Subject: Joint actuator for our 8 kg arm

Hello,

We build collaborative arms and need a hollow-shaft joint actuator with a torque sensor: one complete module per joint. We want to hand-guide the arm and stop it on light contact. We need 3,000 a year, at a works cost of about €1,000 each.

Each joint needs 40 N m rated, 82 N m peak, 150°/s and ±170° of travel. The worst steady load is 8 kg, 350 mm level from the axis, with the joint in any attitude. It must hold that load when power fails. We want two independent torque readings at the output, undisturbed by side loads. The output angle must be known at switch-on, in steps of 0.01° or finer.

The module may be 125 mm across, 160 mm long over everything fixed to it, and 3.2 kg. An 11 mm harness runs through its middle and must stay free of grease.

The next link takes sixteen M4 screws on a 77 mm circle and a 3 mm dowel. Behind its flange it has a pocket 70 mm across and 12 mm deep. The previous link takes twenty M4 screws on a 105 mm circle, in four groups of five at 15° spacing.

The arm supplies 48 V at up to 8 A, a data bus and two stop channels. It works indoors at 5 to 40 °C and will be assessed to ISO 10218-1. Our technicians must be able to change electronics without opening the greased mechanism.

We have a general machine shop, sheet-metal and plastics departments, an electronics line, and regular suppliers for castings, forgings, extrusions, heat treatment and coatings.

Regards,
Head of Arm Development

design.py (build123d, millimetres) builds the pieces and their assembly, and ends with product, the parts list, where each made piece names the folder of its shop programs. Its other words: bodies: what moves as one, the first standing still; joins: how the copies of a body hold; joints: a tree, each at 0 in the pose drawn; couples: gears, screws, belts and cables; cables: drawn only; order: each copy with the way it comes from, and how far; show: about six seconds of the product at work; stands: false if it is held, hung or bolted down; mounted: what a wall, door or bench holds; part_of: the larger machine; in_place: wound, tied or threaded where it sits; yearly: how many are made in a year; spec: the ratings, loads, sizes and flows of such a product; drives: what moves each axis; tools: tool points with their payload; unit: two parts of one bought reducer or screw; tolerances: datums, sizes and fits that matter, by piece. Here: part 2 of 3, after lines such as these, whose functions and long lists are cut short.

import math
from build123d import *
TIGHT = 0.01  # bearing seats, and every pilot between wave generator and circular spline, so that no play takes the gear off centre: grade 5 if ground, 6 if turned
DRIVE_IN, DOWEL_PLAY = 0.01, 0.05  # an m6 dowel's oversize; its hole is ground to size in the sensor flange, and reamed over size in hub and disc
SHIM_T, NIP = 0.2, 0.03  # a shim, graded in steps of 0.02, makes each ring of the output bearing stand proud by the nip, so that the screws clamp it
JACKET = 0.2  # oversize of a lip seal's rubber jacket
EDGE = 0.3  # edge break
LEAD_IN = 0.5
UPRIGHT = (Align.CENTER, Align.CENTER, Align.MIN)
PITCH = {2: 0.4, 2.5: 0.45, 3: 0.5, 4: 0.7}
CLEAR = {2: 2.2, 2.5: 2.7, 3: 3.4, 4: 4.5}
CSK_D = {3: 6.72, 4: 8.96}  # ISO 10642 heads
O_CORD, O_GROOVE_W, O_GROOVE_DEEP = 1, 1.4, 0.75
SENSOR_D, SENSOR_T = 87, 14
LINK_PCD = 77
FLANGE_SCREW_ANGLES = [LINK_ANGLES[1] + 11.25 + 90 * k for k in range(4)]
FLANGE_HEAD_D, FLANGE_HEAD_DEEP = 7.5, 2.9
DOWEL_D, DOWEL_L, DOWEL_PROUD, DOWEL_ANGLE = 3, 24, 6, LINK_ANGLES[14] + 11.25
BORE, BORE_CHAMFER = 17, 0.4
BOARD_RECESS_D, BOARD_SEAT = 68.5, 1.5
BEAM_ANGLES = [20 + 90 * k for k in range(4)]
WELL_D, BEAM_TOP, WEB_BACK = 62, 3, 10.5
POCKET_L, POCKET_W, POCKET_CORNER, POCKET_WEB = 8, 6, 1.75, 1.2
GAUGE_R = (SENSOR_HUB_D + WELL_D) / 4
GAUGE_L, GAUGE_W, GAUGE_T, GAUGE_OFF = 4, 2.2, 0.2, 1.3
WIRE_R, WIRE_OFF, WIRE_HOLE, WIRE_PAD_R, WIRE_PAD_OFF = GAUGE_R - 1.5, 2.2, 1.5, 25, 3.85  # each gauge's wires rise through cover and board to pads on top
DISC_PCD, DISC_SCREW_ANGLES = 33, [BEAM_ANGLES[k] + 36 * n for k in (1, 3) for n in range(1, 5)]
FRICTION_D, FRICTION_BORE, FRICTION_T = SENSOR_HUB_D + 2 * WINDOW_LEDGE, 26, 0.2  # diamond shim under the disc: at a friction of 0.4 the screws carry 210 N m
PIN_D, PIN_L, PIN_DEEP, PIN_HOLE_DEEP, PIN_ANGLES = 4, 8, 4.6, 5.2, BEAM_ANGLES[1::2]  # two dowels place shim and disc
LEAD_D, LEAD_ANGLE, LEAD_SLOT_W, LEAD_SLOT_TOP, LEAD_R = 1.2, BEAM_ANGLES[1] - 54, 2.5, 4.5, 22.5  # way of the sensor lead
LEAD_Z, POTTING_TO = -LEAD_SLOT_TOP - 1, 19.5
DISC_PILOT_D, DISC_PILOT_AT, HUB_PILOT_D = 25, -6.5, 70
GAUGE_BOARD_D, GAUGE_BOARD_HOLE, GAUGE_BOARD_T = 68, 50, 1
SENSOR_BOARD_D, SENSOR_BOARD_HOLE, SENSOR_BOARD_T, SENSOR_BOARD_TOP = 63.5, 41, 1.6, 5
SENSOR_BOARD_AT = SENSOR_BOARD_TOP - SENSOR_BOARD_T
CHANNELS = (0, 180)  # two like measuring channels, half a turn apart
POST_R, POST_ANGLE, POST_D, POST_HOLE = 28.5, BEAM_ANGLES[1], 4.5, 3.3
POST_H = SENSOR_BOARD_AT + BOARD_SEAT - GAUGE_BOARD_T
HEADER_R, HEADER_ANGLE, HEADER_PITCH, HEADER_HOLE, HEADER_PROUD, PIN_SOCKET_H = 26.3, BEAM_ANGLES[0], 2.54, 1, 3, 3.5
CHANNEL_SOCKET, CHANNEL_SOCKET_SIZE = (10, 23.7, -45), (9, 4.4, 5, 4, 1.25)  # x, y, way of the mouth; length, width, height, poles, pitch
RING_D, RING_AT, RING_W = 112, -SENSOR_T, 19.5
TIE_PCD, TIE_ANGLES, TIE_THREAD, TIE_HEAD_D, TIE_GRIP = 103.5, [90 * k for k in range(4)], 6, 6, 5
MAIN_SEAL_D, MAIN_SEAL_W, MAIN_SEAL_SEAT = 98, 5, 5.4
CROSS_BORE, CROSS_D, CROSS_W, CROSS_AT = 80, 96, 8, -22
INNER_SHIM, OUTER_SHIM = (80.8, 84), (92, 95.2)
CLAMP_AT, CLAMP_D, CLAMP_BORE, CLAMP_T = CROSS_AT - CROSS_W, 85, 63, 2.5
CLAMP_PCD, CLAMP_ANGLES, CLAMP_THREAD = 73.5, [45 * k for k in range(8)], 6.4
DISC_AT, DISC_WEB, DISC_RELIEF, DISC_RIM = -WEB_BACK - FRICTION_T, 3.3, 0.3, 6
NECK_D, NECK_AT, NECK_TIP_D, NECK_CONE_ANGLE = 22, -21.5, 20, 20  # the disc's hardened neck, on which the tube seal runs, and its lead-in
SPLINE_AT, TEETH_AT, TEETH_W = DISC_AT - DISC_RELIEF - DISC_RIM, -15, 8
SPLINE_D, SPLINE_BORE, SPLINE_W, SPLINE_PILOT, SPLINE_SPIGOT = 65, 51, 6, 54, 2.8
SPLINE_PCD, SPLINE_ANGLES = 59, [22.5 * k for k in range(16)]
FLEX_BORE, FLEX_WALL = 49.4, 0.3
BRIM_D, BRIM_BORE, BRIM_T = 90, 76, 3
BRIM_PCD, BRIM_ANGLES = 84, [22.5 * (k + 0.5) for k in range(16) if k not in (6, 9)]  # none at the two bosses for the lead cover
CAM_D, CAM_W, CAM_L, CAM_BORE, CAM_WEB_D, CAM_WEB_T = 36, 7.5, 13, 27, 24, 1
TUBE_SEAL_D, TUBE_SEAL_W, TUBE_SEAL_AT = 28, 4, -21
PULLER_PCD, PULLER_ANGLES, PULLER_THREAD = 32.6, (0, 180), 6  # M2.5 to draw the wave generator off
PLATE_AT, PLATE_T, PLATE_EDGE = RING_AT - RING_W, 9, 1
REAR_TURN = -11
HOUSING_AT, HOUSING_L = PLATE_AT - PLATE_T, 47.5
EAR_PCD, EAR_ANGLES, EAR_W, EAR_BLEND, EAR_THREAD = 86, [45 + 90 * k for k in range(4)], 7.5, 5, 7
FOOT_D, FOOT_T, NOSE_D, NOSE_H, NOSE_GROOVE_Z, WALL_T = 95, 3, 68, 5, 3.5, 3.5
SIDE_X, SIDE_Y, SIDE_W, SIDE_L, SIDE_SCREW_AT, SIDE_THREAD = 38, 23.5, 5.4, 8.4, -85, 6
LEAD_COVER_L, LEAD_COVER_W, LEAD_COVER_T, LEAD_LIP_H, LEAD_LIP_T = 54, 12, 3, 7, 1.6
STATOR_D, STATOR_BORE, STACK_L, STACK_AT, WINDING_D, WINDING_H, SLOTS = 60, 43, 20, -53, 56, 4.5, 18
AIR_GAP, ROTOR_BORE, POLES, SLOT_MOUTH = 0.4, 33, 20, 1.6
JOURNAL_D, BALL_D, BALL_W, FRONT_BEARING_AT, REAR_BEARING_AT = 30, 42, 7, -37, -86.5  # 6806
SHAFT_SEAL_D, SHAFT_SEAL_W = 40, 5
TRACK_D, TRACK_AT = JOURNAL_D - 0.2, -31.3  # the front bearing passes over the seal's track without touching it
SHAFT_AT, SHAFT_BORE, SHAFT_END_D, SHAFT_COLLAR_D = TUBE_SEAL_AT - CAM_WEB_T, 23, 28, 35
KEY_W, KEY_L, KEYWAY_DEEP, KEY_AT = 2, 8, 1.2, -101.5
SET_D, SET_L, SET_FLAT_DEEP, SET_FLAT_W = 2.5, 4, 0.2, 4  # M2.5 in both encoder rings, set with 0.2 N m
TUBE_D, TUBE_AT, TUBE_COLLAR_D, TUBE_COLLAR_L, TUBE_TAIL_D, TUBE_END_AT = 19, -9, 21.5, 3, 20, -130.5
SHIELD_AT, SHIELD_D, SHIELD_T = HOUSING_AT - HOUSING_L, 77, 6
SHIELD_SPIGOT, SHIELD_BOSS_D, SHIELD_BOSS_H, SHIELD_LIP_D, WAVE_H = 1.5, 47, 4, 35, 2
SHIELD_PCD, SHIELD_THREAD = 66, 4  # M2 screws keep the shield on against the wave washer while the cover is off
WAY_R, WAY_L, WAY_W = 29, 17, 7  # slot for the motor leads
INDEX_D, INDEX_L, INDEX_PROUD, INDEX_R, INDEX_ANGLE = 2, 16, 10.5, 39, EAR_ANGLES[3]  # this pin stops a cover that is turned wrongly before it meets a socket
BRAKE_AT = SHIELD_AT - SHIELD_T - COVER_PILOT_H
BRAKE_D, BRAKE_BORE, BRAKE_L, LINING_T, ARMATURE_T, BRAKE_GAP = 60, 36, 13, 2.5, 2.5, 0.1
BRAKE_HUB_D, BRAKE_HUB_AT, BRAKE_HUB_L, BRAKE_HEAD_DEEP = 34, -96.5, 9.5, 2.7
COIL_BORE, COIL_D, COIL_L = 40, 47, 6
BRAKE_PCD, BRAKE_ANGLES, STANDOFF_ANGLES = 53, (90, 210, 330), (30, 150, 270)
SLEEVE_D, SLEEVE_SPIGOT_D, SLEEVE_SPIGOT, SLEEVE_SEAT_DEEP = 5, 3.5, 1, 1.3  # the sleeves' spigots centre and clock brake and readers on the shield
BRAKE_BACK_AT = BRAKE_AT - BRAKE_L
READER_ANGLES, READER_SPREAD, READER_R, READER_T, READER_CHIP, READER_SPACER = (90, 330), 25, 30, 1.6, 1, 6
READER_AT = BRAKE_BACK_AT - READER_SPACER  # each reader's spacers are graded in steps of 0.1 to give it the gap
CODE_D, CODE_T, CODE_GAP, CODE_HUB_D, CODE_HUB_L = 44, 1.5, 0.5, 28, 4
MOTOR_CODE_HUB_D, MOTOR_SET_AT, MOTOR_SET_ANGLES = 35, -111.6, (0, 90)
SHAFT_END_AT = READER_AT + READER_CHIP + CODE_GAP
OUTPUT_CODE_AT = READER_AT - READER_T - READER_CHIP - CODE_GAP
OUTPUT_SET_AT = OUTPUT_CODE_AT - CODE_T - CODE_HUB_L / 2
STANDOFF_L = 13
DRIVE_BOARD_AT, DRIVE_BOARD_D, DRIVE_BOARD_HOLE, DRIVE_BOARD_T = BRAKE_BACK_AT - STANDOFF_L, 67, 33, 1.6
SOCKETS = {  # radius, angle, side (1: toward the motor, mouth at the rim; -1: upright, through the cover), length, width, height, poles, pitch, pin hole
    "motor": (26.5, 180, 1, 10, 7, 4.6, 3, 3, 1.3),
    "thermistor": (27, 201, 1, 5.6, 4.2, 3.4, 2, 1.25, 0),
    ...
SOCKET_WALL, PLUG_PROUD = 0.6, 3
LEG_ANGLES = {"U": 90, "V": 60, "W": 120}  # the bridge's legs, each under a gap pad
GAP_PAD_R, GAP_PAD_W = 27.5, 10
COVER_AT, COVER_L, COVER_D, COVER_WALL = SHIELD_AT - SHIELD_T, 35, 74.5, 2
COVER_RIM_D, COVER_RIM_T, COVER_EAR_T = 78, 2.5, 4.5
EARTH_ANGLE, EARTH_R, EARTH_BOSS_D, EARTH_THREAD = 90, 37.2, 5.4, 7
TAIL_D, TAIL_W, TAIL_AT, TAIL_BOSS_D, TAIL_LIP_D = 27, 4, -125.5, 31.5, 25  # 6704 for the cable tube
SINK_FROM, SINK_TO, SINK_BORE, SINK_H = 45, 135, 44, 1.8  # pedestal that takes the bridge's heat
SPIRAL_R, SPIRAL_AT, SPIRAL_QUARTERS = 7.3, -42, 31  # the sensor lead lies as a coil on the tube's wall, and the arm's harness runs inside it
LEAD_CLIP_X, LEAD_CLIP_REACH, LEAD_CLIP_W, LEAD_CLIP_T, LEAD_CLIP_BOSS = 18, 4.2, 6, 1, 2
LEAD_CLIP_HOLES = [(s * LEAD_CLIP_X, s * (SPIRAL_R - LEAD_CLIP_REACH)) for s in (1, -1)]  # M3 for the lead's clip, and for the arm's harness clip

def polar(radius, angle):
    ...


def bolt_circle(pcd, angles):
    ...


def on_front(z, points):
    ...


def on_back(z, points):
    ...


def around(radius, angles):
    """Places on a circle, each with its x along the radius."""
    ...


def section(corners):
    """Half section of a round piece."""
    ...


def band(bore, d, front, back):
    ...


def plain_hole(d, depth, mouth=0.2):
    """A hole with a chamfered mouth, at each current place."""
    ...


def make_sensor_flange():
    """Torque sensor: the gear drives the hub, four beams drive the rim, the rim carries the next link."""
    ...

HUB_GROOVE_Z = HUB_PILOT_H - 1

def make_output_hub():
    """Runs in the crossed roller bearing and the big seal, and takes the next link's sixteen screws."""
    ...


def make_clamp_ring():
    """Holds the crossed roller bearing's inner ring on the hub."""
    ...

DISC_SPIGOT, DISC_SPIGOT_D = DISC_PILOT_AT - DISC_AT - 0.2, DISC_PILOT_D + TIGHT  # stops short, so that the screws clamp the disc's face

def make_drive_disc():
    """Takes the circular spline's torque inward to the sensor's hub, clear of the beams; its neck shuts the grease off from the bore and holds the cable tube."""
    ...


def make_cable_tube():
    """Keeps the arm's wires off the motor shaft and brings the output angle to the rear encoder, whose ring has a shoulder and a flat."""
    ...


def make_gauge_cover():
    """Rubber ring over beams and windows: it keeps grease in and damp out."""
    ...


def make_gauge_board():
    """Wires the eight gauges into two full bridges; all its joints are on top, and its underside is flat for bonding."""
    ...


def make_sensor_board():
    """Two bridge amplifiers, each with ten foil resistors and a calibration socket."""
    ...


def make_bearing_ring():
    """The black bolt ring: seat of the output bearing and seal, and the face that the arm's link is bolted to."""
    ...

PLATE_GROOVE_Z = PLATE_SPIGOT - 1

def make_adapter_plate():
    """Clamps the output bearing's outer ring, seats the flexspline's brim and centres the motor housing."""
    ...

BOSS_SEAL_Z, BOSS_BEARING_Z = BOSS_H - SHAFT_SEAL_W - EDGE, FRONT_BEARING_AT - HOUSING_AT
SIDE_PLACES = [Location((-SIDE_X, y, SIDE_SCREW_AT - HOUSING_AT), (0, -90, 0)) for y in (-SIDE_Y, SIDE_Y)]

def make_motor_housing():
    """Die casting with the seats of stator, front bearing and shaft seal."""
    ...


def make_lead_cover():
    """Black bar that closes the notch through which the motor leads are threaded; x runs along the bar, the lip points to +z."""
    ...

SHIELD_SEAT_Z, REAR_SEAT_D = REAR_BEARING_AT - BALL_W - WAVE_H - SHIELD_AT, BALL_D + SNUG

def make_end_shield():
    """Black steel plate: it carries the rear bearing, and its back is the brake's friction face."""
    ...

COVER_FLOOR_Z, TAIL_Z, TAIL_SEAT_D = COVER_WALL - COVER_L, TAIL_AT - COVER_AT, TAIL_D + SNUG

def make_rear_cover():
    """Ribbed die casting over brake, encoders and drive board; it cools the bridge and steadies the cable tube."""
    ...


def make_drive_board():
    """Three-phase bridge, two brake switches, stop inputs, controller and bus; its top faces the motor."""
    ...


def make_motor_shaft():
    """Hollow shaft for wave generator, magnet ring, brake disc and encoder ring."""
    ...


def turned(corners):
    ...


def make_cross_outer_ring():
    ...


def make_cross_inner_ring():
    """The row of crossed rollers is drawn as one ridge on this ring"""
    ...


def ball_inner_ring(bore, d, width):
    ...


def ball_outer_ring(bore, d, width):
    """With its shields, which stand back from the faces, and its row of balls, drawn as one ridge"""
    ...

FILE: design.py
def lip_seal(shaft, d, width):
    """Rotary shaft seal: closed back on z = 0, open toward -z."""
    shape = [(0.3, 0.04), (0.38, 0.04), (0.4, 0), (0.6, 0), (0.6, 0.04), (0.66, 0.04), (0.66, 0), (0.9, 0), (1, 0.14), (1, 0.9), (0.93, 1), (0.76, 1), (0.74, 0.32),
             (0.3, 0.32), (0.3, 0.55), (0.44, 0.62), (0.44, 0.8), (0.26, 0.94), (0, 0.72), (0.14, 0.32), (0, 0.1), (0, 0.04), (0.06, 0.04), (0.22, 0.16)]
    return turned([(shaft / 2 + a * (d + JACKET - shaft) / 2, -b * width) for a, b in shape])


def o_ring(d):
    """1 mm cord lying in the groove of a spigot of diameter d."""
    with BuildPart() as ring:
        Torus(d / 2 - O_GROOVE_DEEP + O_CORD / 2, O_CORD / 2)
    return ring.part


def make_wave_washer():
    """At its working height; it stands 3.1 high when free, and bears on the outer ring only."""
    thick = 0.7
    rise = (WAVE_H - thick) / 2
    rims = [Edge.make_spline([(*polar(d / 2, a), rise + rise * math.cos(math.radians(3 * a))) for a in range(0, 360, 10)], periodic=True) for d in (BALL_D - 7, BALL_D - 0.4)]
    with BuildPart() as washer:
        extrude(Face.make_surface_from_curves(*rims), amount=thick, dir=(0, 0, 1))
    return washer.part


def make_circular_spline():
    with BuildPart() as spline:
        revolve(section([(SPLINE_BORE / 2, SPLINE_SPIGOT), ((SPLINE_PILOT + TIGHT) / 2, SPLINE_SPIGOT, EDGE), ((SPLINE_PILOT + TIGHT) / 2, 0), (SPLINE_D / 2, 0, EDGE),
                         (SPLINE_D / 2, -SPLINE_W, EDGE), (SPLINE_BORE / 2, -SPLINE_W, EDGE)]), Axis.Z)
        with Locations(on_front(0, bolt_circle(SPLINE_PCD, SPLINE_ANGLES))):
            plain_hole(CLEAR[3], SPLINE_W, 0)
    return spline.part


def make_flexspline():
    """Hat shape: toothed band, thin tube, diaphragm and a tapped brim whose front lies on z = 0."""
    bore, tip, end = FLEX_BORE / 2, SPLINE_BORE / 2 - 0.05, TEETH_AT - PLATE_AT
    with BuildPart() as spline:
        revolve(section([(bore, end), (tip, end, 0.2), (tip, end - TEETH_W), (bore + FLEX_WALL, end - TEETH_W - 1), (bore + FLEX_WALL, 0.5 - BRIM_T, 1.2),
                         (BRIM_BORE / 2, 0.5 - BRIM_T, 0.8), (BRIM_BORE / 2, 0), ((BRIM_D + TIGHT) / 2, 0, EDGE), ((BRIM_D + TIGHT) / 2, -BRIM_T, LEAD_IN), (bore, -BRIM_T, 1.5)]), Axis.Z)
        with Locations(on_front(0, bolt_circle(BRIM_PCD, BRIM_ANGLES))):
            plain_hole(3, BRIM_T, 0)
    return spline.part


def make_wave_generator():
    """Oval cam with its thin ball bearing, drawn round; a web parts the tube seal's seat from the shaft's, and stops both"""
    race, ball, web = FLEX_BORE / 2 - 0.05, 4.6, TUBE_SEAL_AT - TEETH_AT
    with BuildPart() as cam:
        revolve(section([(TUBE_SEAL_D / 2, 0, EDGE), (CAM_D / 2, 0), (race - ball, -0.2), (race - ball, -CAM_W), (CAM_D / 2, -CAM_W), (CAM_D / 2, -CAM_L, LEAD_IN), (CAM_BORE / 2, -CAM_L, EDGE),
                         (CAM_BORE / 2, web - CAM_WEB_T), (CAM_WEB_D / 2, web - CAM_WEB_T), (CAM_WEB_D / 2, web), (TUBE_SEAL_D / 2, web)]), Axis.Z)
        revolve(section(band(2 * race - 2.2, 2 * race, -0.2, -CAM_W)), Axis.Z)
        with Locations([Location((*polar(race - 0.55 - ball / 2, 360 / 23 * k), -CAM_W / 2), (0, 0, 360 / 23 * k + 90)) for k in range(23)]):
            Sphere(ball / 2)
        with Locations(on_front(0, bolt_circle(PULLER_PCD, PULLER_ANGLES))):
            plain_hole(2.5, PULLER_THREAD, 0)
    return cam.part


def stator_slots():
    with BuildSketch() as slots:
        with PolarLocations(0, SLOTS):
            Polygon((STATOR_BORE / 2 + 1, -2), (WINDING_D / 2 - 0.7, -2.9), (WINDING_D / 2 - 0.7, 2.9), (STATOR_BORE / 2 + 1, 2), align=None)
    return slots.sketch


def make_stator():
    with BuildPart() as stack:
        revolve(section([(STATOR_BORE / 2, 0), (STATOR_D / 2, 0, EDGE), (STATOR_D / 2, -STACK_L), (STATOR_BORE / 2, -STACK_L)]), Axis.Z)
        extrude(stator_slots(), -STACK_L, mode=Mode.SUBTRACT)
        with BuildSketch():  # each slot opens to the bore
            with PolarLocations(STATOR_BORE / 2, SLOTS):
                Rectangle(3, SLOT_MOUTH)
        extrude(amount=-STACK_L, mode=Mode.SUBTRACT)
    return stack.part


def make_winding():
    bore = STATOR_BORE / 2 + 0.5
    with BuildPart() as winding:
        extrude(stator_slots(), -STACK_L)
        revolve(section([(bore, WINDING_H, 1.2), (WINDING_D / 2, WINDING_H, 1.2), (WINDING_D / 2, 0), (bore, 0)]), Axis.Z)
        revolve(section([(bore, -STACK_L), (WINDING_D / 2, -STACK_L), (WINDING_D / 2, -STACK_L - WINDING_H), (bore, -STACK_L - WINDING_H, 1.2)]), Axis.Z)
    return winding.part


def make_star_board():
    """The motor's wiring board, on the rear end winding."""
    return turned(band(STATOR_BORE + 3, STATOR_D - 0.6, 0, -1))


def make_magnet_ring():
    outside = STATOR_BORE / 2 - AIR_GAP
    with BuildPart() as rotor:
        revolve(section([(ROTOR_BORE / 2, 0, EDGE), (outside, 0), (outside, -STACK_L), (ROTOR_BORE / 2, -STACK_L, EDGE)]), Axis.Z)
        with BuildSketch():  # gaps between the magnets
            with PolarLocations(outside, POLES):
                Rectangle(4, 0.8)
        extrude(amount=-STACK_L, mode=Mode.SUBTRACT)
    return rotor.part


MAGNET_Z = -LINING_T - ARMATURE_T - BRAKE_GAP
READER_SCREW_ANGLES = [a + s for a in READER_ANGLES for s in (-READER_SPREAD, READER_SPREAD)]


def brake_notch():
    """Room for the motor leads, and for their plug to be passed through."""
    with Locations((-WAY_R - 1.5, 0, 0)):
        Box(10, 12, 3 * BRAKE_L, mode=Mode.SUBTRACT)


def make_brake_body():
    with BuildPart() as body:
        revolve(section([(BRAKE_BORE / 2, MAGNET_Z), (BRAKE_D / 2, MAGNET_Z), (BRAKE_D / 2, -BRAKE_L, EDGE), (BRAKE_BORE / 2, -BRAKE_L)]), Axis.Z)
        revolve(section(band(COIL_BORE, COIL_D, MAGNET_Z, MAGNET_Z - COIL_L)), Axis.Z, mode=Mode.SUBTRACT)
        with BuildSketch():  # sleeves, on which the armature slides
            with Locations(bolt_circle(BRAKE_PCD, BRAKE_ANGLES)):
                Circle(SLEEVE_D / 2)
        extrude(amount=MAGNET_Z)
        with Locations(on_front(0, bolt_circle(BRAKE_PCD, BRAKE_ANGLES))):
            Cylinder(SLEEVE_SPIGOT_D / 2, SLEEVE_SPIGOT, align=UPRIGHT)
        brake_notch()
        with Locations(on_back(-BRAKE_L, bolt_circle(BRAKE_PCD, BRAKE_ANGLES))):
            plain_hole(4.8, BRAKE_HEAD_DEEP, 0)
            plain_hole(CLEAR[2.5], BRAKE_L + SLEEVE_SPIGOT, 0)
        for size, angles in ((2.5, STANDOFF_ANGLES), (2, READER_SCREW_ANGLES)):
            with Locations(on_back(-BRAKE_L, bolt_circle(BRAKE_PCD, angles))):
                plain_hole(size, BRAKE_L + MAGNET_Z, 0)
    return body.part


def make_brake_coil():
    return turned(band(COIL_BORE, COIL_D, MAGNET_Z - 0.2, MAGNET_Z - COIL_L))


def make_brake_armature():
    with BuildPart() as armature:
        revolve(section(band(BRAKE_BORE, BRAKE_D, -LINING_T, -LINING_T - ARMATURE_T)), Axis.Z)
        with Locations(on_front(0, bolt_circle(BRAKE_PCD, BRAKE_ANGLES))):
            plain_hole(SLEEVE_D + 0.1, BRAKE_L, 0)
        brake_notch()
    return armature.part


def make_brake_disc():
    """The lined disc slides on its hub; the two are drawn as one"""
    front = BRAKE_HUB_AT - BRAKE_AT
    with BuildPart() as disc:
        revolve(section([(SHAFT_END_D / 2, front, EDGE), (BRAKE_HUB_D / 2, front), (BRAKE_HUB_D / 2, front - BRAKE_HUB_L), (SHAFT_END_D / 2, front - BRAKE_HUB_L)]), Axis.Z)
        revolve(section(band(BRAKE_HUB_D, COIL_D, 0, -LINING_T)), Axis.Z)
        with Locations((SHAFT_END_D / 2, 0, front - BRAKE_HUB_L / 2)):  # keyway
            Box(2, KEY_W, BRAKE_HUB_L, mode=Mode.SUBTRACT)
    return disc.part


MOTOR_SET_PLACES = [Rot(Z=a) * Location((SHAFT_END_D / 2 - SET_FLAT_DEEP + SET_L, 0, MOTOR_SET_AT - SHAFT_END_AT), (0, 90, 0)) for a in MOTOR_SET_ANGLES]
OUTPUT_SET_PLACE = Location((TUBE_TAIL_D / 2 - SET_FLAT_DEEP + SET_L, 0, OUTPUT_SET_AT - OUTPUT_CODE_AT), (0, 90, 0))


def make_motor_code_ring():
    """Its magnetised face lies on z = 0; its hub holds the brake disc on the shaft, and comes off with two set screws."""
    bore, hub = SHAFT_END_D / 2, BRAKE_HUB_AT - BRAKE_HUB_L - SHAFT_END_AT
    with BuildPart() as ring:
        revolve(section([(bore, hub, EDGE), (MOTOR_CODE_HUB_D / 2, hub), (MOTOR_CODE_HUB_D / 2, CODE_T), (CODE_D / 2, CODE_T), (CODE_D / 2, 0), (bore, 0)]), Axis.Z)
        with Locations(MOTOR_SET_PLACES):
            plain_hole(SET_D, SET_L + 1, 0)
    return ring.part


def make_output_code_ring():
    with BuildPart() as ring:
        bore, back = TUBE_TAIL_D / 2, -CODE_T - CODE_HUB_L
        revolve(section([(bore, 0, EDGE), (CODE_D / 2, 0), (CODE_D / 2, -CODE_T), (CODE_HUB_D / 2, -CODE_T), (CODE_HUB_D / 2, back), (bore, back)]), Axis.Z)
        with Locations(OUTPUT_SET_PLACE * Pos(Z=1)):
            plain_hole(SET_D, SET_L + 2, 0)
    return ring.part


def reader(side):
    """Encoder reader, a sector about +x, with its chip in front (side 1) or behind (side -1)."""
    with BuildPart() as head:
        with BuildSketch():
            Polygon((0, 0), polar(2 * READER_R, -READER_SPREAD - 7), polar(2 * READER_R, READER_SPREAD + 7), align=None)
            Circle(READER_R, mode=Mode.INTERSECT)
            Circle(CODE_D / 2 - 6, mode=Mode.SUBTRACT)
            with Locations(bolt_circle(BRAKE_PCD, (-READER_SPREAD, READER_SPREAD))):
                Circle(CLEAR[2] / 2, mode=Mode.SUBTRACT)
        extrude(amount=-READER_T)
        with Locations((CODE_D / 2 - 2.5, 0, side * (READER_T + READER_CHIP) / 2 - READER_T / 2)):
            Box(5, 5, READER_CHIP)
    return head.part


def make_gauge():
    with BuildPart() as gauge:
        Box(GAUGE_L, GAUGE_W, GAUGE_T, align=UPRIGHT)
    return gauge.part


def make_board_post():
    """Solder-in spacer with a spigot in the gauge board and an M2 thread for the sensor board's screw."""
    spigot = POST_HOLE / 2 - 0.05
    return turned([(1, POST_H), (POST_D / 2, POST_H), (POST_D / 2, 0), (spigot, 0), (spigot, -0.8), (1, -0.8)])


def make_lead_grommet():
    """Grips the sensor lead behind its solder joints, and seals it in the gauge cover."""
    return turned([(LEAD_D / 2, 2.5), (LEAD_SLOT_W / 2, 2.5), (LEAD_SLOT_W / 2 + 0.6, 0), (LEAD_SLOT_W / 2, 0), (LEAD_SLOT_W / 2, -0.8), (LEAD_D / 2, -0.8)])


def make_lead_potting():
    """Silicone injected from the bore once the disc is on: it fills the lead's slot down to the disc's spigot and face, so that no grease reaches the bore, and holds the lead."""
    with BuildPart() as potting:
        with BuildSketch(Plane.YZ):
            with Locations((0, DISC_AT)):
                Rectangle(LEAD_SLOT_W, -DISC_AT - LEAD_SLOT_TOP, align=(Align.CENTER, Align.MIN))
            with Locations((0, LEAD_Z)):
                Circle(LEAD_D / 2, mode=Mode.SUBTRACT)
        extrude(amount=POTTING_TO)
        with Locations((0, 0, DISC_AT)):
            Cylinder(BORE / 2, -DISC_AT, align=UPRIGHT, mode=Mode.SUBTRACT)
            Cylinder(DISC_SPIGOT_D / 2, DISC_SPIGOT, align=UPRIGHT, mode=Mode.SUBTRACT)
    return potting.part


def make_friction_shim():
    """Steel foil with diamond grit on both faces, open at the lead's slot."""
    with BuildPart() as shim:
        with BuildSketch():
            Circle(FRICTION_D / 2)
            Circle(FRICTION_BORE / 2, mode=Mode.SUBTRACT)
            with Locations(bolt_circle(DISC_PCD, DISC_SCREW_ANGLES + PIN_ANGLES)):
                Circle(CLEAR[4] / 2, mode=Mode.SUBTRACT)
            with Locations(around(DISC_PCD / 2, [LEAD_ANGLE])):
                Rectangle(FRICTION_D - FRICTION_BORE, LEAD_SLOT_W, mode=Mode.SUBTRACT)
        extrude(amount=FRICTION_T)
    return shim.part


def make_gap_pad():
    """As it is squeezed between the cover's pedestal and the board; it stands 3 thick when free."""
    with BuildPart() as pad:
        Box(GAP_PAD_W, GAP_PAD_W, DRIVE_BOARD_AT - DRIVE_BOARD_T - COVER_AT - COVER_FLOOR_Z - SINK_H, align=UPRIGHT)
    return pad.part


def make_lead_clip():
    """Screwed down on z = 0, it grips the sensor lead, which runs along x."""
    with BuildPart() as clip:
        with BuildSketch(Plane.YZ.offset(-LEAD_CLIP_W / 2)) as side:
            with Locations((-LEAD_CLIP_W / 2, 0)):
                Rectangle(LEAD_CLIP_W / 2 + LEAD_CLIP_REACH, LEAD_CLIP_T, align=(Align.MIN, Align.MAX))
            with Locations((LEAD_CLIP_REACH, 0)):
                Rectangle(LEAD_D + 1.4, LEAD_D + LEAD_CLIP_T, align=(Align.CENTER, Align.MAX))
                fillet(side.vertices().group_by(Axis.Y)[0], 0.8)
                SlotOverall(2 * LEAD_D + 0.1, LEAD_D, rotation=90, mode=Mode.SUBTRACT)
        extrude(amount=LEAD_CLIP_W)
        plain_hole(3.2, LEAD_CLIP_T, 0)
    return clip.part


def make_pin_row():
    """1 x 4 header at 2.54 mm: its feet stand on the gauge board's pads, under a raised bar, and its pins go through the sensor board into a socket."""
    with BuildPart() as header:
        with Locations((0, 0, 1)):
            Box(4 * HEADER_PITCH, HEADER_PITCH, HEADER_PITCH, align=UPRIGHT)
        with GridLocations(HEADER_PITCH, 0, 4, 1):
            Box(1.2, 1.2, 0.3, align=UPRIGHT)
            Box(0.64, 0.64, POST_H + SENSOR_BOARD_T + HEADER_PROUD, align=UPRIGHT)
        chamfer(header.edges().group_by(Axis.Z)[-1], 0.2)
    return header.part


def make_pin_socket():
    """Stands on the sensor board; the pin row enters it from below, through the board."""
    with BuildPart() as strip:
        Box(4 * HEADER_PITCH, HEADER_PITCH, PIN_SOCKET_H, align=UPRIGHT)
        with GridLocations(HEADER_PITCH, 0, 4, 1):
            Cylinder(HEADER_HOLE / 2, PIN_SOCKET_H, align=UPRIGHT, mode=Mode.SUBTRACT)
    return strip.part


def socket(length, width, height, poles, pitch, pin_hole):
    """Upright shrouded socket on z = 0, its poles along y, with a key slot in the +x wall."""
    with BuildPart() as body:
        Box(width, length, height, align=UPRIGHT)
        with Locations((0, 0, height / 3)):
            Box(width - 2 * SOCKET_WALL, length - 2 * SOCKET_WALL, height, align=UPRIGHT, mode=Mode.SUBTRACT)
            with Locations((width / 2, 0)):
                Box(2 * SOCKET_WALL, length / 3, height, align=UPRIGHT, mode=Mode.SUBTRACT)
            with GridLocations(0, pitch, 1, poles):
                Cylinder(pitch / 6, height / 2, align=UPRIGHT)
        solder_pins(poles, pitch, pin_hole)
    return body.part


def solder_pins(poles, pitch, pin_hole):
    if pin_hole:
        with Locations((0, 0, -DRIVE_BOARD_T - 0.6)):
            with GridLocations(0, pitch, 1, poles):
                Cylinder(pin_hole / 2 - 0.1, DRIVE_BOARD_T + 0.6, align=UPRIGHT)


def plug(length, width, height, poles, pitch, _):
    """The keyed plug for that socket, in the socket's coordinates."""
    deep = 2 * height / 3
    with BuildPart() as body:
        with Locations((0, 0, height / 3)):
            Box(width - 2 * SOCKET_WALL - 0.1, length - 2 * SOCKET_WALL - 0.1, deep + PLUG_PROUD, align=UPRIGHT)
            with Locations((width / 2 - SOCKET_WALL, 0)):
                Box(2 * SOCKET_WALL, length / 3 - 0.1, deep + PLUG_PROUD, align=UPRIGHT)
            with GridLocations(0, pitch, 1, poles):
                Cylinder(pitch / 6, height / 2, align=UPRIGHT, mode=Mode.SUBTRACT)
    return body.part


def contacts(width, height, poles, pitch):
    """Places of a side-entry socket's contacts on the floor of its mouth, each with its z toward the opening."""
    return [Location((-width / 6, (k - (poles - 1) / 2) * pitch, height / 2), (0, 90, 0)) for k in range(poles)]


def side_socket(length, width, height, poles, pitch, pin_hole):
    """Side-entry socket on z = 0, its poles along y, open toward +x, with a key slot in its roof."""
    with BuildPart() as body:
        Box(width, length, height, align=UPRIGHT)
        with Locations((width / 3, 0, SOCKET_WALL)):
            Box(width, length - 2 * SOCKET_WALL, height - 2 * SOCKET_WALL, align=UPRIGHT, mode=Mode.SUBTRACT)
            Box(width, length / 3, height, align=UPRIGHT, mode=Mode.SUBTRACT)
        with Locations(contacts(width, height, poles, pitch)):
            Cylinder(pitch / 6, width / 2, align=UPRIGHT)
        solder_pins(poles, pitch, pin_hole)
    return body.part


def side_plug(length, width, height, poles, pitch, _):
    """The keyed plug for that socket, in the socket's coordinates; its leads leave it upward."""
    deep, foot = 2 * width / 3, (Align.MIN, Align.CENTER, Align.MIN)
    with BuildPart() as body:
        with Locations((-width / 6, 0, SOCKET_WALL + 0.05)):
            Box(deep + PLUG_PROUD, length - 2 * SOCKET_WALL - 0.1, height - 2 * SOCKET_WALL - 0.1, align=foot)
            Box(deep, length / 3 - 0.1, height - SOCKET_WALL - 0.05, align=foot)
        with Locations(contacts(width, height, poles, pitch)):
            Cylinder(pitch / 6, width / 2, align=UPRIGHT, mode=Mode.SUBTRACT)
    return body.part


def make_calibration_socket():
    """Side-entry socket, open toward +x between two cheeks, with its contacts' tails down its back and a solder tab in each end."""
    length, width, height, poles, pitch = CHANNEL_SOCKET_SIZE
    cheek, roof, recess = 1.5, 0.8, 0.3
    with BuildPart() as body:
        Box(width, length, height, align=UPRIGHT)
        with Locations((width / 3, 0, SOCKET_WALL)):
            Box(width, length - 2 * cheek, height - SOCKET_WALL - roof, align=UPRIGHT, mode=Mode.SUBTRACT)
        with Locations((width / 2, 0, SOCKET_WALL)):
            Box(width / 2, length - 2 * cheek, height, align=UPRIGHT, mode=Mode.SUBTRACT)
        with Locations(contacts(width, height, poles, pitch)):
            Cylinder(pitch / 6, width / 3, align=UPRIGHT)
        with Locations((-width / 2, 0)):
            Box(4 * recess, length - 2 * cheek, height, align=UPRIGHT, mode=Mode.SUBTRACT)
            with GridLocations(0, pitch, 1, poles):
                Box(2 * recess, pitch / 3, height / 2 + pitch / 6, align=(Align.MIN, Align.CENTER, Align.MIN))
        with Locations((0, -length / 2, recess), (0, length / 2, recess)):
            Box(width / 2, 2 * recess, height - roof - recess, align=UPRIGHT, mode=Mode.SUBTRACT)
    return body.part


def make_flat_socket():
    """Side-entry socket for an encoder's flat cable, open toward +x."""
    length, width, height = SOCKETS["motor encoder"][3:6]
    with BuildPart() as body:
        Box(width, length, height, align=UPRIGHT)
        with Locations((width / 2, 0, height / 2)):
            Box(width, length - 2, 0.5, mode=Mode.SUBTRACT)
    return body.part


def make_key():
    with BuildPart() as key:
        with BuildSketch():
            SlotOverall(KEY_L, KEY_W)
        extrude(amount=KEY_W)
    return key.part


def dowel(d, length):
    return turned([(0, length), ((d + DRIVE_IN) / 2, length, EDGE), ((d + DRIVE_IN) / 2, 0, EDGE), (0, 0)])


def make_index_pin():
    """Slotted spring pin, as its hole squeezes it."""
    with BuildPart() as pin:
        revolve(section([(0.6, INDEX_L), (INDEX_D / 2 + 0.01, INDEX_L, 0.2), (INDEX_D / 2 + 0.01, 0, 0.2), (0.6, 0)]), Axis.Z)
        Box(INDEX_D, 0.2, INDEX_L, align=(Align.MIN, Align.CENTER, Align.MIN), mode=Mode.SUBTRACT)
    return pin.part


def make_standoff():
    with BuildPart() as standoff:
        with BuildSketch():
            RegularPolygon(2.5, 6, major_radius=False, rotation=30)
        extrude(amount=STANDOFF_L)
        Cylinder(1.25, 6, align=(Align.CENTER, Align.CENTER, Align.MAX))
        with Locations((0, 0, STANDOFF_L)):
            plain_hole(2.5, 6, 0)
    return standoff.part


def screw(size, length, head, top, drive, deep):
    """A screw with the given head section, and a recess of outline drive sunk from z = top."""
    with BuildPart() as body:
        revolve(section([(0, top), *head, (size / 2, -length, 0.1 * size), (0, -length)]), Axis.Z)
        with BuildSketch(Plane.XY.offset(top)):
            add(drive)
        extrude(amount=-deep, mode=Mode.SUBTRACT)
    return body.part


def hexagon(across):
    with BuildSketch() as drive:
        RegularPolygon(across / 2, 6, major_radius=False)
    return drive.sketch


def cap_screw(size, length):
    d, key = {2: (3.8, 1.5), 2.5: (4.5, 2), 3: (5.5, 2.5)}[size]
    return screw(size, length, [(d / 2, size, 0.08 * size), (d / 2, 0), (size / 2, 0)], size, hexagon(key), 0.55 * size)


def countersunk_screw(size, length):
    return screw(size, length, [(CSK_D[size] / 2, 0), (size / 2, (size - CSK_D[size]) / 2)], 0, hexagon(size / 2 + 0.5), 0.44 * size)


def pan_screw(length):
    with BuildSketch() as cross:
        Rectangle(3, 0.7)
        Rectangle(0.7, 3)
    return screw(3, length, [(1.6, 2.4), (2.3, 2), (2.7, 1.5), (2.8, 1), (2.8, 0), (1.5, 0)], 2.4, cross.sketch, 1.4)


def make_flange_screw():
    """Low head with a T20 six-lobe recess."""
    with BuildSketch() as lobes:
        Circle(1.95)
        with PolarLocations(2.15, 6):
            Circle(0.75, mode=Mode.SUBTRACT)
    return screw(4, 16, [(3.5, 2.8, 0.4), (3.5, 0), (2, 0)], 2.8, lobes.sketch, 1.6)


def make_set_screw():
    return screw(SET_D, SET_L, [(SET_D / 2, 0, 0.2)], 0, hexagon(1.3), 1.6)


# ---------------------------------------------------------------- places

FRONT = Location((0, 0, RING_D / 2), (90, 0, 0))  # the module lies on its side, output toward -y
REAR = FRONT * Rot(Z=REAR_TURN)


def at(frame, z):
    return frame * Pos(Z=z)


def socket_place(name):
    radius, angle, side, *_ = SOCKETS[name]
    return REAR * Rot(Z=angle) * Location((radius, 0, DRIVE_BOARD_AT - DRIVE_BOARD_T * (side < 0)), (180 * (side < 0), 0, 0))


def spot(frame, x, y, z):
    return [round(v, 3) for v in (frame * Pos(x, y, z)).position]


def heading(frame, x, y, z):
    return [round(v, 3) for v in (frame * Pos(x, y, z)).position - frame.position]


def cable(d, finish, frame, *stations):
    """A cable through stations (body, point, direction), given in that frame."""
    return {"d": d, "finish": finish, "through": [[body, spot(frame, *point), heading(frame, *way)] for body, point, way in stations]}


def threads(size, points, z, depth, male=False):
    """Threads along z, from z over a depth that counts toward +z."""
    return [{"male": male, "d": size, "pitch": PITCH[size], "from": [x, y, z], "to": [x, y, z + depth]} for x, y in points]


def set_threads(places):
    """Threads for set screws whose heads lie at those places."""
    return [{"male": False, "d": SET_D, "pitch": PITCH[SET_D], "from": list(p.position), "to": list((p * Pos(Z=-SET_L)).position)} for p in places]


def copies(name, count):
    return [f"{name}-{k + 1}" for k in range(count)]


if __name__ == "__main__":
    gauge, post, pin_row, gap_pad, set_screw = make_gauge(), make_board_post(), make_pin_row(), make_gap_pad(), make_set_screw()
    flange_screw, standoff, flat_socket, disc_dowel = make_flange_screw(), make_standoff(), make_flat_socket(), dowel(PIN_D, PIN_L)
    shaft_inner, shaft_outer = ball_inner_ring(JOURNAL_D, BALL_D, BALL_W), ball_outer_ring(JOURNAL_D, BALL_D, BALL_W)
    m3x10, m3x12, m3x16, board_screw, brake_screw, m2x10, m2x12 = (cap_screw(*s) for s in ((3, 10), (3, 12), (3, 16), (2.5, 6), (2.5, 16), (2, 10), (2, 12)))
    clamp_screw, disc_screw, pan = countersunk_screw(3, 8), countersunk_screw(4, 8), pan_screw(8)
    spacer, channel_socket = turned(band(CLEAR[2], 4, 0, -READER_SPACER)), make_calibration_socket()
    pin_socket, sensor_board_screw = make_pin_socket(), cap_screw(2, 5)
    small_socket, small_plug = side_socket(*SOCKETS["brake"][3:]), side_plug(*SOCKETS["brake"][3:])
    assembly = Compound(children=[
        FRONT * make_sensor_flange(),  # Sensor flange-1
        at(FRONT, RING_AT) * make_output_hub(),  # Output hub-1

        at(FRONT, CLAMP_AT) * make_clamp_ring(),  # Clamp ring-1
        at(FRONT, DISC_AT) * make_drive_disc(),  # Drive disc-1
        at(REAR, TUBE_AT) * make_cable_tube(),  # Cable tube-1
        at(FRONT, -BEAM_TOP) * make_gauge_cover(),  # Gauge cover-1
        at(FRONT, -BOARD_SEAT) * make_gauge_board(),  # Gauge board-1
        at(FRONT, SENSOR_BOARD_AT) * make_sensor_board(),  # Sensor board-1
        at(FRONT, RING_AT) * make_bearing_ring(),  # Bearing ring-1
        at(FRONT, PLATE_AT) * make_adapter_plate(),  # Adapter plate-1
        at(REAR, HOUSING_AT) * make_motor_housing(),  # Motor housing-1
        REAR * Location(Plane((-SIDE_X, 0, SIDE_SCREW_AT), (0, 1, 0), (1, 0, 0))) * make_lead_cover(),  # Lead cover-1
        at(REAR, SHIELD_AT) * make_end_shield(),  # End shield-1
        at(REAR, COVER_AT) * make_rear_cover(),  # Rear cover-1
        at(REAR, DRIVE_BOARD_AT - DRIVE_BOARD_T) * make_drive_board(),  # Drive board-1
        at(REAR, SHAFT_AT) * make_motor_shaft(),  # Motor shaft-1
        at(FRONT, CROSS_AT) * make_cross_outer_ring(),  # Output bearing outer ring-1
        at(FRONT, CROSS_AT) * make_cross_inner_ring(),  # Output bearing inner ring-1
        at(FRONT, CROSS_AT) * turned(band(*OUTER_SHIM, SHIM_T, 0)),  # Outer shim-1
        at(FRONT, CROSS_AT) * turned(band(*INNER_SHIM, SHIM_T, 0)),  # Inner shim-1
        at(FRONT, DISC_AT) * make_friction_shim(),  # Friction shim-1
        *[at(REAR, z) * shaft_outer for z in (FRONT_BEARING_AT, REAR_BEARING_AT)],  # Shaft bearing outer ring
        *[at(REAR, z) * shaft_inner for z in (FRONT_BEARING_AT, REAR_BEARING_AT)],  # Shaft bearing inner ring
        at(REAR, TAIL_AT) * ball_outer_ring(TUBE_TAIL_D, TAIL_D, TAIL_W),  # Tube bearing outer ring-1
        at(REAR, TAIL_AT) * ball_inner_ring(TUBE_TAIL_D, TAIL_D, TAIL_W),  # Tube bearing inner ring-1
        at(REAR, SHIELD_AT + SHIELD_SEAT_Z) * make_wave_washer(),  # Wave washer-1
        at(FRONT, RING_AT - MAIN_SEAL_SEAT + MAIN_SEAL_W) * lip_seal(SENSOR_D, MAIN_SEAL_D, MAIN_SEAL_W),  # Output seal-1
        at(REAR, HOUSING_AT + BOSS_SEAL_Z) * Rot(X=180) * lip_seal(TRACK_D, SHAFT_SEAL_D, SHAFT_SEAL_W),  # Shaft seal-1
        at(REAR, TUBE_SEAL_AT) * Rot(X=180) * lip_seal(NECK_D, TUBE_SEAL_D, TUBE_SEAL_W),  # Tube seal-1
        at(FRONT, RING_AT + HUB_GROOVE_Z - O_GROOVE_W / 2) * o_ring(HUB_PILOT_D),  # Hub O-ring-1
        at(FRONT, PLATE_AT + PLATE_GROOVE_Z - O_GROOVE_W / 2) * o_ring(CROSS_D),  # Plate O-ring-1
        at(FRONT, HOUSING_AT + NOSE_GROOVE_Z - O_GROOVE_W / 2) * o_ring(NOSE_D),  # Housing O-ring-1
        at(FRONT, SPLINE_AT) * make_circular_spline(),  # Circular spline-1
        at(REAR, PLATE_AT) * make_flexspline(),  # Flexspline-1
        at(REAR, TEETH_AT) * make_wave_generator(),  # Wave generator-1
        at(REAR, STACK_AT) * make_stator(),  # Stator-1
        at(REAR, STACK_AT) * make_winding(),  # Winding-1
        at(REAR, STACK_AT - STACK_L - WINDING_H) * make_star_board(),  # Motor wiring board-1
        at(REAR, STACK_AT) * make_magnet_ring(),  # Magnet ring-1
        at(REAR, BRAKE_AT) * make_brake_body(),  # Brake body-1
        at(REAR, BRAKE_AT) * make_brake_coil(),  # Brake coil-1
        at(REAR, BRAKE_AT) * make_brake_armature(),  # Brake armature-1
        at(REAR, BRAKE_AT) * make_brake_disc(),  # Brake disc-1
        at(REAR, SHAFT_END_AT) * make_motor_code_ring(),  # Motor encoder ring-1
        at(REAR, OUTPUT_CODE_AT) * make_output_code_ring(),  # Output encoder ring-1
        at(REAR, READER_AT) * Rot(Z=READER_ANGLES[0]) * reader(1),  # Motor encoder reader-1
        at(REAR, READER_AT) * Rot(Z=READER_ANGLES[1]) * reader(-1),  # Output encoder reader-1
        *[at(FRONT, POCKET_WEB - WEB_BACK) * p * Pos(Y=y) * gauge for p in around(GAUGE_R, BEAM_ANGLES) for y in (-GAUGE_OFF, GAUGE_OFF)],  # Strain gauge
        *[at(FRONT, SENSOR_BOARD_AT - POST_H) * p * post for p in around(POST_R, [POST_ANGLE + t for t in CHANNELS])],  # Board post
        *[at(FRONT, SENSOR_BOARD_AT - POST_H) * p * pin_row for p in around(HEADER_R, [HEADER_ANGLE + t for t in CHANNELS])],  # Pin row
        *[at(FRONT, SENSOR_BOARD_TOP) * Rot(Z=t) * Location(CHANNEL_SOCKET[:2], CHANNEL_SOCKET[2]) * channel_socket for t in CHANNELS],  # Calibration socket
        *[at(FRONT, SENSOR_BOARD_TOP) * p * pin_socket for p in around(HEADER_R, [HEADER_ANGLE + t for t in CHANNELS])],  # Pin socket
        *[FRONT * p * sensor_board_screw for p in on_front(SENSOR_BOARD_TOP, [polar(POST_R, POST_ANGLE + t) for t in CHANNELS])],  # Sensor board screw
        FRONT * Pos(*polar(LEAD_R, LEAD_ANGLE), -BOARD_SEAT) * make_lead_grommet(),  # Lead grommet-1
        FRONT * Rot(Z=LEAD_ANGLE) * make_lead_potting(),  # Lead potting-1
        socket_place("motor") * side_socket(*SOCKETS["motor"][3:]),  # Motor socket-1
        socket_place("motor") * side_plug(*SOCKETS["motor"][3:]),  # Motor plug-1
        *[socket_place(name) * small_socket for name in ("thermistor", "brake")],  # Two-pole socket
        *[socket_place(name) * small_plug for name in ("thermistor", "brake")],  # Two-pole plug
        *[socket_place(name) * flat_socket for name in ("motor encoder", "output encoder")],  # Encoder socket
        socket_place("supply") * socket(*SOCKETS["supply"][3:]),  # Supply socket-1
        socket_place("bus") * socket(*SOCKETS["bus"][3:]),  # Bus socket-1
        socket_place("sensor") * socket(*SOCKETS["sensor"][3:]),  # Sensor socket-1
        socket_place("sensor") * plug(*SOCKETS["sensor"][3:]),  # Sensor plug-1
        *[at(REAR, COVER_AT + COVER_FLOOR_Z + SINK_H) * p * gap_pad for p in around(GAP_PAD_R, LEG_ANGLES.values())],  # Gap pad
        REAR * Pos(*LEAD_CLIP_HOLES[0], COVER_AT - COVER_L) * make_lead_clip(),  # Lead clip-1
        REAR * Location((SHAFT_END_D / 2 - KEYWAY_DEEP, 0, KEY_AT), (0, 90, 0)) * make_key(),  # Key-1
        REAR * Pos(*polar(INDEX_R, INDEX_ANGLE), COVER_AT - INDEX_PROUD) * make_index_pin(),  # Index pin-1
        FRONT * Pos(*polar(LINK_PCD / 2, DOWEL_ANGLE), DOWEL_PROUD - DOWEL_L) * dowel(DOWEL_D, DOWEL_L),  # Dowel-1
        *[FRONT * p * disc_dowel for p in on_back(PIN_DEEP - WEB_BACK, bolt_circle(DISC_PCD, PIN_ANGLES))],  # Disc dowel
        *[FRONT * p * flange_screw for p in on_front(-FLANGE_HEAD_DEEP, bolt_circle(LINK_PCD, FLANGE_SCREW_ANGLES))],  # Flange screw
        *[FRONT * p * disc_screw for p in on_back(DISC_AT - DISC_WEB, bolt_circle(DISC_PCD, DISC_SCREW_ANGLES))],  # Disc screw
        *[FRONT * p * m3x12 for p in on_back(SPLINE_AT - SPLINE_W, bolt_circle(SPLINE_PCD, SPLINE_ANGLES))],  # Spline screw
        *[FRONT * p * clamp_screw for p in on_back(CLAMP_AT - CLAMP_T, bolt_circle(CLAMP_PCD, CLAMP_ANGLES))],  # Clamp screw
        *[FRONT * p * m3x10 for p in on_back(PLATE_AT - TIE_GRIP, bolt_circle(TIE_PCD, TIE_ANGLES))],  # Ring screw
        *[REAR * p * m3x12 for p in on_back(HOUSING_AT - FOOT_T, bolt_circle(BRIM_PCD, BRIM_ANGLES))],  # Brim screw
        *[REAR * p * m2x10 for p in on_back(BRAKE_AT, bolt_circle(SHIELD_PCD, EAR_ANGLES))],  # Shield screw
        *[REAR * p * m3x16 for p in on_back(COVER_AT - COVER_EAR_T, bolt_circle(EAR_PCD, EAR_ANGLES))],  # Cover screw
        *[at(REAR, HOUSING_AT) * p * Pos(Z=LEAD_COVER_T) * pan for p in SIDE_PLACES],  # Lead cover screw
        REAR * on_back(COVER_AT - COVER_L - 0.5, [polar(EARTH_R, EARTH_ANGLE)])[0] * pan_screw(6),  # Earth screw-1
        REAR * Pos(*polar(EARTH_R, EARTH_ANGLE), COVER_AT - COVER_L) * turned(band(3.2, 6, 0, -0.5)),  # Earth washer-1
        *[REAR * p * brake_screw for p in on_back(BRAKE_BACK_AT + BRAKE_HEAD_DEEP, bolt_circle(BRAKE_PCD, BRAKE_ANGLES))],  # Brake screw
        *[REAR * p * spacer for p in on_front(BRAKE_BACK_AT, bolt_circle(BRAKE_PCD, READER_SCREW_ANGLES))],  # Reader spacer
        *[REAR * p * m2x12 for p in on_back(READER_AT - READER_T, bolt_circle(BRAKE_PCD, READER_SCREW_ANGLES))],  # Reader screw
        *[REAR * p * standoff for p in on_back(BRAKE_BACK_AT, bolt_circle(BRAKE_PCD, STANDOFF_ANGLES))],  # Standoff
        *[REAR * p * board_screw for p in on_back(DRIVE_BOARD_AT - DRIVE_BOARD_T, bolt_circle(BRAKE_PCD, STANDOFF_ANGLES))],  # Board screw
        REAR * on_back(COVER_AT - COVER_L - LEAD_CLIP_T, LEAD_CLIP_HOLES)[0] * pan_screw(4),  # Clip screw-1
        *[at(REAR, SHAFT_END_AT) * p * set_screw for p in MOTOR_SET_PLACES],  # Motor ring set screw
        at(REAR, OUTPUT_CODE_AT) * OUTPUT_SET_PLACE * set_screw,  # Encoder set screw-1
    ])

GEAR = "strain wave reducer, hat component set 20, 100 to 1, 40 N m, bore 27 H6, pilots k5"
MOTOR = "frameless torque motor 60 x 20, bore 33, 0.9 N m, 48 V, with thermistor"
BRAKE = "spring-applied brake 1 N m, 48 V 7 W, bore 28, 60 x 13"
CROSS = "crossed roller bearing 80 x 96 x 8"
MOTOR_ENCODER = "magnetic encoder ring and reader 44, bore 28, absolute 17 bit, 5 V, SPI at 3.3 V"
OUTPUT_ENCODER = "magnetic encoder ring and reader 44, bore 20, absolute 19 bit, 5 V, SPI at 3.3 V"
MOTOR_PAIR = "keyed connector, side-entry socket and angled plug, 3 poles at 3 mm, 10 A"
SMALL_PAIR = "keyed connector, side-entry socket and angled plug, 2 poles at 1.25 mm, 1 A"
SENSOR_PAIR = "keyed connector, socket and angled plug, 4 poles at 1.25 mm, 1 A"
AHEAD, BEHIND = [0, -1, 0], [0, 1, 0]
AXIS_POINT = spot(FRONT, 0, 0, 0)
PAYLOAD_ARM = 350  # level distance from the axis to the load on the next link
JOURNALS_Z = [station - BALL_W / 2 - SHAFT_AT for station in (FRONT_BEARING_AT, REAR_BEARING_AT)]


def made(name, material, finish, **more):
    return {name: {"folder": name.lower().replace(" ", "_"), "material": material, "finish": finish, **more}}


def bought(name, material, finish, grams, **more):
    return {"bought": name, "material": material, "finish": finish, "grams": grams, **more}


def seat(d, z, size, **more):
    """The limits of a diameter as drawn, about the piece's axis at z."""
    return {"at": [0, 0, z], "d": d, "size": size, **more}


def limits(face, register, *features):
    """A piece's close sizes, from the face (d, z) on which it seats and the diameter that centres it."""
    return {"datums": [[face[0] / 2, 0, face[1]], [register["d"] / 2, 0, register["at"][2]]], "features": [register, *features]}


def put(names, way, travel):
    return {"put": [names] if isinstance(names, str) else names, "from": way, "travel": travel}


SOLDERED = ["Motor socket-1", *copies("Two-pole socket", 2), *copies("Encoder socket", 2), "Supply socket-1", "Bus socket-1", "Sensor socket-1"]
LEFT = heading(REAR, -1, 0, 0)
BACK, FORTH, OUT, IN = (0, 0, -1), (0, 0, 1), (1, 0, 0), (-1, 0, 0)
STAR_BACK_AT = STACK_AT - STACK_L - WINDING_H - 1
STAR_R, LEAD_BACK_AT = WAY_R - 1, COVER_AT - COVER_L - LEAD_D / 2 - 0.05


def plug_top(name, across=0):
    """Where a lead leaves one of the inner plugs, toward the motor."""
    radius, angle, _, _, width, height, *_ = SOCKETS[name]
    return tuple((Rot(Z=angle) * Pos(radius + (width + PLUG_PROUD) / 2, across, DRIVE_BOARD_AT + height - SOCKET_WALL - 0.05)).position)


def sensor_lead():
    """Screened: from the sensor board through the hub, as a retractile coil along the tube, which takes the joint's turn by bending, and under its clip to the plug."""
    radius, _, _, length, *_ = SOCKETS["sensor"]
    front = cable(LEAD_D, "grey plastic", FRONT * Rot(Z=LEAD_ANGLE), ("output", (LEAD_R, 0, SENSOR_BOARD_AT), BACK), ("output", (LEAD_R, 0, LEAD_Z + 4), BACK),
                  ("output", (LEAD_R - 4, 0, LEAD_Z), IN), ("output", (BORE / 2, 0, LEAD_Z), IN), ("output", (BORE / 2 - 4, 0, LEAD_Z - 4), BACK), ("output", (SPIRAL_R, 0, NECK_AT), BACK))
    rise = (SPIRAL_AT - LEAD_BACK_AT) / SPIRAL_QUARTERS
    spiral = [("housing", (*polar(SPIRAL_R, 90 + 90 * k), LEAD_BACK_AT + k * rise), (*polar(1, 90 * k), -rise / (SPIRAL_R * math.pi / 2))) for k in range(SPIRAL_QUARTERS, 0, -1)]
    rear = cable(LEAD_D, "grey plastic", REAR, *spiral, ("housing", (0, SPIRAL_R, LEAD_BACK_AT), OUT), ("housing", (radius - 4, SPIRAL_R, LEAD_BACK_AT), OUT),
                 ("housing", (radius, length / 2 - SOCKET_WALL - 0.05, LEAD_BACK_AT - 0.4), (0, -1, 0)))
    return {**front, "through": front["through"] + rear["through"]}


def gauge_wires(angle, side):
    """Up from the gauge through cover and board, and over onto their pads; a drop of silicone then shuts the hole."""
    top, up, down = GAUGE_BOARD_T - BOARD_SEAT, side * (WIRE_OFF - 0.1), side * WIRE_PAD_OFF
    return cable(0.25, "copper", FRONT * Rot(Z=angle), ("output", (WIRE_R, up, POCKET_WEB - WEB_BACK + GAUGE_T), FORTH), ("output", (WIRE_R, up, top), FORTH),
                 ("output", ((WIRE_R + WIRE_PAD_R) / 2, (up + down) / 2, top + 1.1), (WIRE_PAD_R - WIRE_R, down - up, 0)), ("output", (WIRE_PAD_R, down, top), BACK))


product = {
    "name": "Hollow-shaft robot joint actuator with torque sensor",
    "yearly": 3000,
    "part_of": "collaborative robot arm",
    "stands": False,
    "mounted": ["Bearing ring-1"],
    "pieces": {
        **made("Sensor flange", "stainless steel 420", "bronze"),
        **made("Output hub", "alloy steel 42CrMo4", "steel"),
        **made("Clamp ring", "aluminium 7075-T6", "aluminium"),
        **made("Drive disc", "alloy steel 42CrMo4", "steel"),
        **made("Cable tube", "aluminium 7075-T6", "black anodised"),
        **made("Gauge cover", "rubber NBR", "#55524f plastic"),
        **made("Gauge board", "FR4", "green"),
        **made("Sensor board", "FR4", "green"),
        **made("Bearing ring", "alloy steel 42CrMo4", "blackened steel"),
        **made("Adapter plate", "aluminium 6061-T6", "aluminium"),
        **made("Motor housing", "aluminium A380", "cast aluminium"),
        **made("Lead cover", "PA6-GF30", "black plastic"),
        **made("End shield", "steel C45", "blackened steel"),
        **made("Rear cover", "aluminium A380", "cast aluminium"),
        **made("Drive board", "FR4", "green"),
        **made("Motor shaft", "alloy steel 42CrMo4", "steel"),
        "Output bearing outer ring": bought(CROSS, "bearing steel", "ground steel", 55),
        "Output bearing inner ring": bought(CROSS, "bearing steel", "ground steel", 55),
        "Shaft bearing outer ring": bought("ball bearing 6806, 30 x 42 x 7", "bearing steel", "ground steel", 16),
        "Shaft bearing inner ring": bought("ball bearing 6806, 30 x 42 x 7", "bearing steel", "ground steel", 10),
        "Tube bearing outer ring": bought("ball bearing 6704, 20 x 27 x 4", "bearing steel", "ground steel", 3.5),
        "Tube bearing inner ring": bought("ball bearing 6704, 20 x 27 x 4", "bearing steel", "ground steel", 2.3),
        "Wave washer": bought("wave spring washer for bearing 6004, 41.6 x 35 x 0.7, 160 N", "spring steel", "bright steel", 2.18, flexible=True),
        "Outer shim": bought("shim ring 92 x 95.2 x 0.2, steel", "steel", "bright steel", 0.74),
        "Inner shim": bought("shim ring 80.8 x 84 x 0.2, steel", "steel", "bright steel", 0.65),
        "Friction shim": bought("diamond-coated friction shim 26 x 41 x 0.2, steel", "steel", "grey steel", 0.96),
        "Output seal": bought("rotary shaft seal 87 x 98 x 5, type AS, fkm", "rubber", "#352e2e plastic", 11),
        "Shaft seal": bought("rotary shaft seal 30 x 40 x 5, type AS, nbr", "rubber", "black rubber", 4),
        "Tube seal": bought("rotary shaft seal 22 x 28 x 4, type AS, nbr", "rubber", "black rubber", 1.5),
        "Hub O-ring": {"bought": "ORING 68.5x1"},
        "Plate O-ring": {"bought": "ORING 94.5x1"},
        "Housing O-ring": {"bought": "ORING 66.5x1"},
        "Circular spline": bought(GEAR, "alloy steel", "grey steel", 60),
        "Flexspline": bought(GEAR, "alloy steel", "bright steel", 62, threads=threads(3, bolt_circle(BRIM_PCD, BRIM_ANGLES), -BRIM_T, BRIM_T)),
        "Wave generator": bought(GEAR, "bearing steel", "bright steel", 80, threads=threads(2.5, bolt_circle(PULLER_PCD, PULLER_ANGLES), 0, -PULLER_THREAD)),
        "Stator": bought(MOTOR, "laminated silicon steel", "steel", 135),
        "Winding": bought(MOTOR, "copper, potted", "copper", 100),
        "Motor wiring board": bought(MOTOR, "glass-epoxy board", "green", 3),
        "Magnet ring": bought(MOTOR, "steel ring with neodymium magnets", "nickel", 80),
        "Brake body": bought(BRAKE, "mild steel S235", "zinc steel", 85, threads=[*threads(2.5, bolt_circle(BRAKE_PCD, STANDOFF_ANGLES), -BRAKE_L, BRAKE_L + MAGNET_Z),
                                                                                 *threads(2, bolt_circle(BRAKE_PCD, READER_SCREW_ANGLES), -BRAKE_L, BRAKE_L + MAGNET_Z)]),
        "Brake coil": bought(BRAKE, "copper, potted", "copper", 16),
        "Brake armature": bought(BRAKE, "mild steel S235", "grey steel", 32),
        "Brake disc": bought(BRAKE, "steel hub, disc with linings", "black linings", 25),
        "Motor encoder ring": bought(MOTOR_ENCODER, "aluminium hub with a magnet track", "black anodised", 13, threads=set_threads(MOTOR_SET_PLACES)),
        "Motor encoder reader": bought(MOTOR_ENCODER, "glass-epoxy board", "green", 2),
        "Output encoder ring": bought(OUTPUT_ENCODER, "aluminium hub with a magnet track", "black anodised", 10, threads=set_threads([OUTPUT_SET_PLACE])),
        "Output encoder reader": bought(OUTPUT_ENCODER, "glass-epoxy board", "green", 2),
        "Strain gauge": bought("foil strain gauge, two crossed shear grids, 1000 ohm", "polyimide", "#c8862a plastic", 0.01),
        "Lead grommet": bought("cable grommet with strain relief sleeve, bore 1.2, for a 2.5 hole, nbr", "rubber", "black rubber", 0.03),
        "Lead potting": bought("RTV silicone sealant, neutral cure", "silicone rubber", "grey rubber", 0.14),
        "Lead clip": bought("screw-down cable clip for a 1.2 lead, M3, nylon", "PA6", "black plastic", 0.06),
        "Gap pad": bought("thermal gap pad 10 x 10 x 3, soft silicone, 5 W/mK, self-adhesive", "silicone rubber", "grey rubber", 0.9),
        "Board post": bought("solder-in spacer 4.5 x 3.9 with M2 thread, tinned brass", "brass", "tin", 0.45, threads=threads(2, [(0, 0)], -0.8, POST_H + 0.8)),
        "Pin row": bought("surface-mount board stacking strip, 4 pins at 2.54 mm, 8.5 long", "brass", "tin", 0.25),  # pins and plastic bar are drawn as one; only the soldered feet are tinned, and the ends that enter the sockets are gold-plated like the contacts there
        "Pin socket": bought("surface-mount socket strip, 4 poles at 2.54 mm, bottom entry, gold-plated contacts", "PA6-GF30", "black plastic", 0.2),
        "Calibration socket": bought("keyed socket, 4 poles at 1.25 mm, side entry", "PA6-GF30", "black plastic", 0.3),
        "Motor socket": bought(MOTOR_PAIR, "PA6-GF30", "black plastic", 1),
        "Motor plug": bought(MOTOR_PAIR, "PA6-GF30", "black plastic", 1),
        "Two-pole socket": bought(SMALL_PAIR, "PA6-GF30", "white plastic", 0.15),
        "Two-pole plug": bought(SMALL_PAIR, "PA6-GF30", "white plastic", 0.1),
        "Encoder socket": bought("flat cable socket, 6 poles at 1 mm", "PA6-GF30", "white plastic", 0.15),
        "Supply socket": bought("keyed power socket, 2 poles at 5 mm, 15 A", "PA6-GF30", "yellow plastic", 1),
        "Bus socket": bought("keyed socket, 8 poles at 1.25 mm, upright", "PA6-GF30", "white plastic", 0.4),
        "Sensor socket": bought(SENSOR_PAIR, "PA6-GF30", "white plastic", 0.25),
        "Sensor plug": bought(SENSOR_PAIR, "PA6-GF30", "white plastic", 0.2),
        "Key": bought("parallel key DIN6885 A 2 x 2 x 8, steel C45", "steel C45", "bright steel", 0.24),
        "Dowel": bought("hardened dowel pin 3 m6 x 24, steel, ISO 8734", "hardened steel, 60 HRC", "ground steel", 1.33),
        "Disc dowel": bought("hardened dowel pin 4 m6 x 8, steel, DIN 6325", "hardened steel, 60 HRC", "ground steel", 0.79),
        "Index pin": bought("slotted spring pin 2 x 16, ISO 8752", "spring steel", "blackened steel", 0.24),
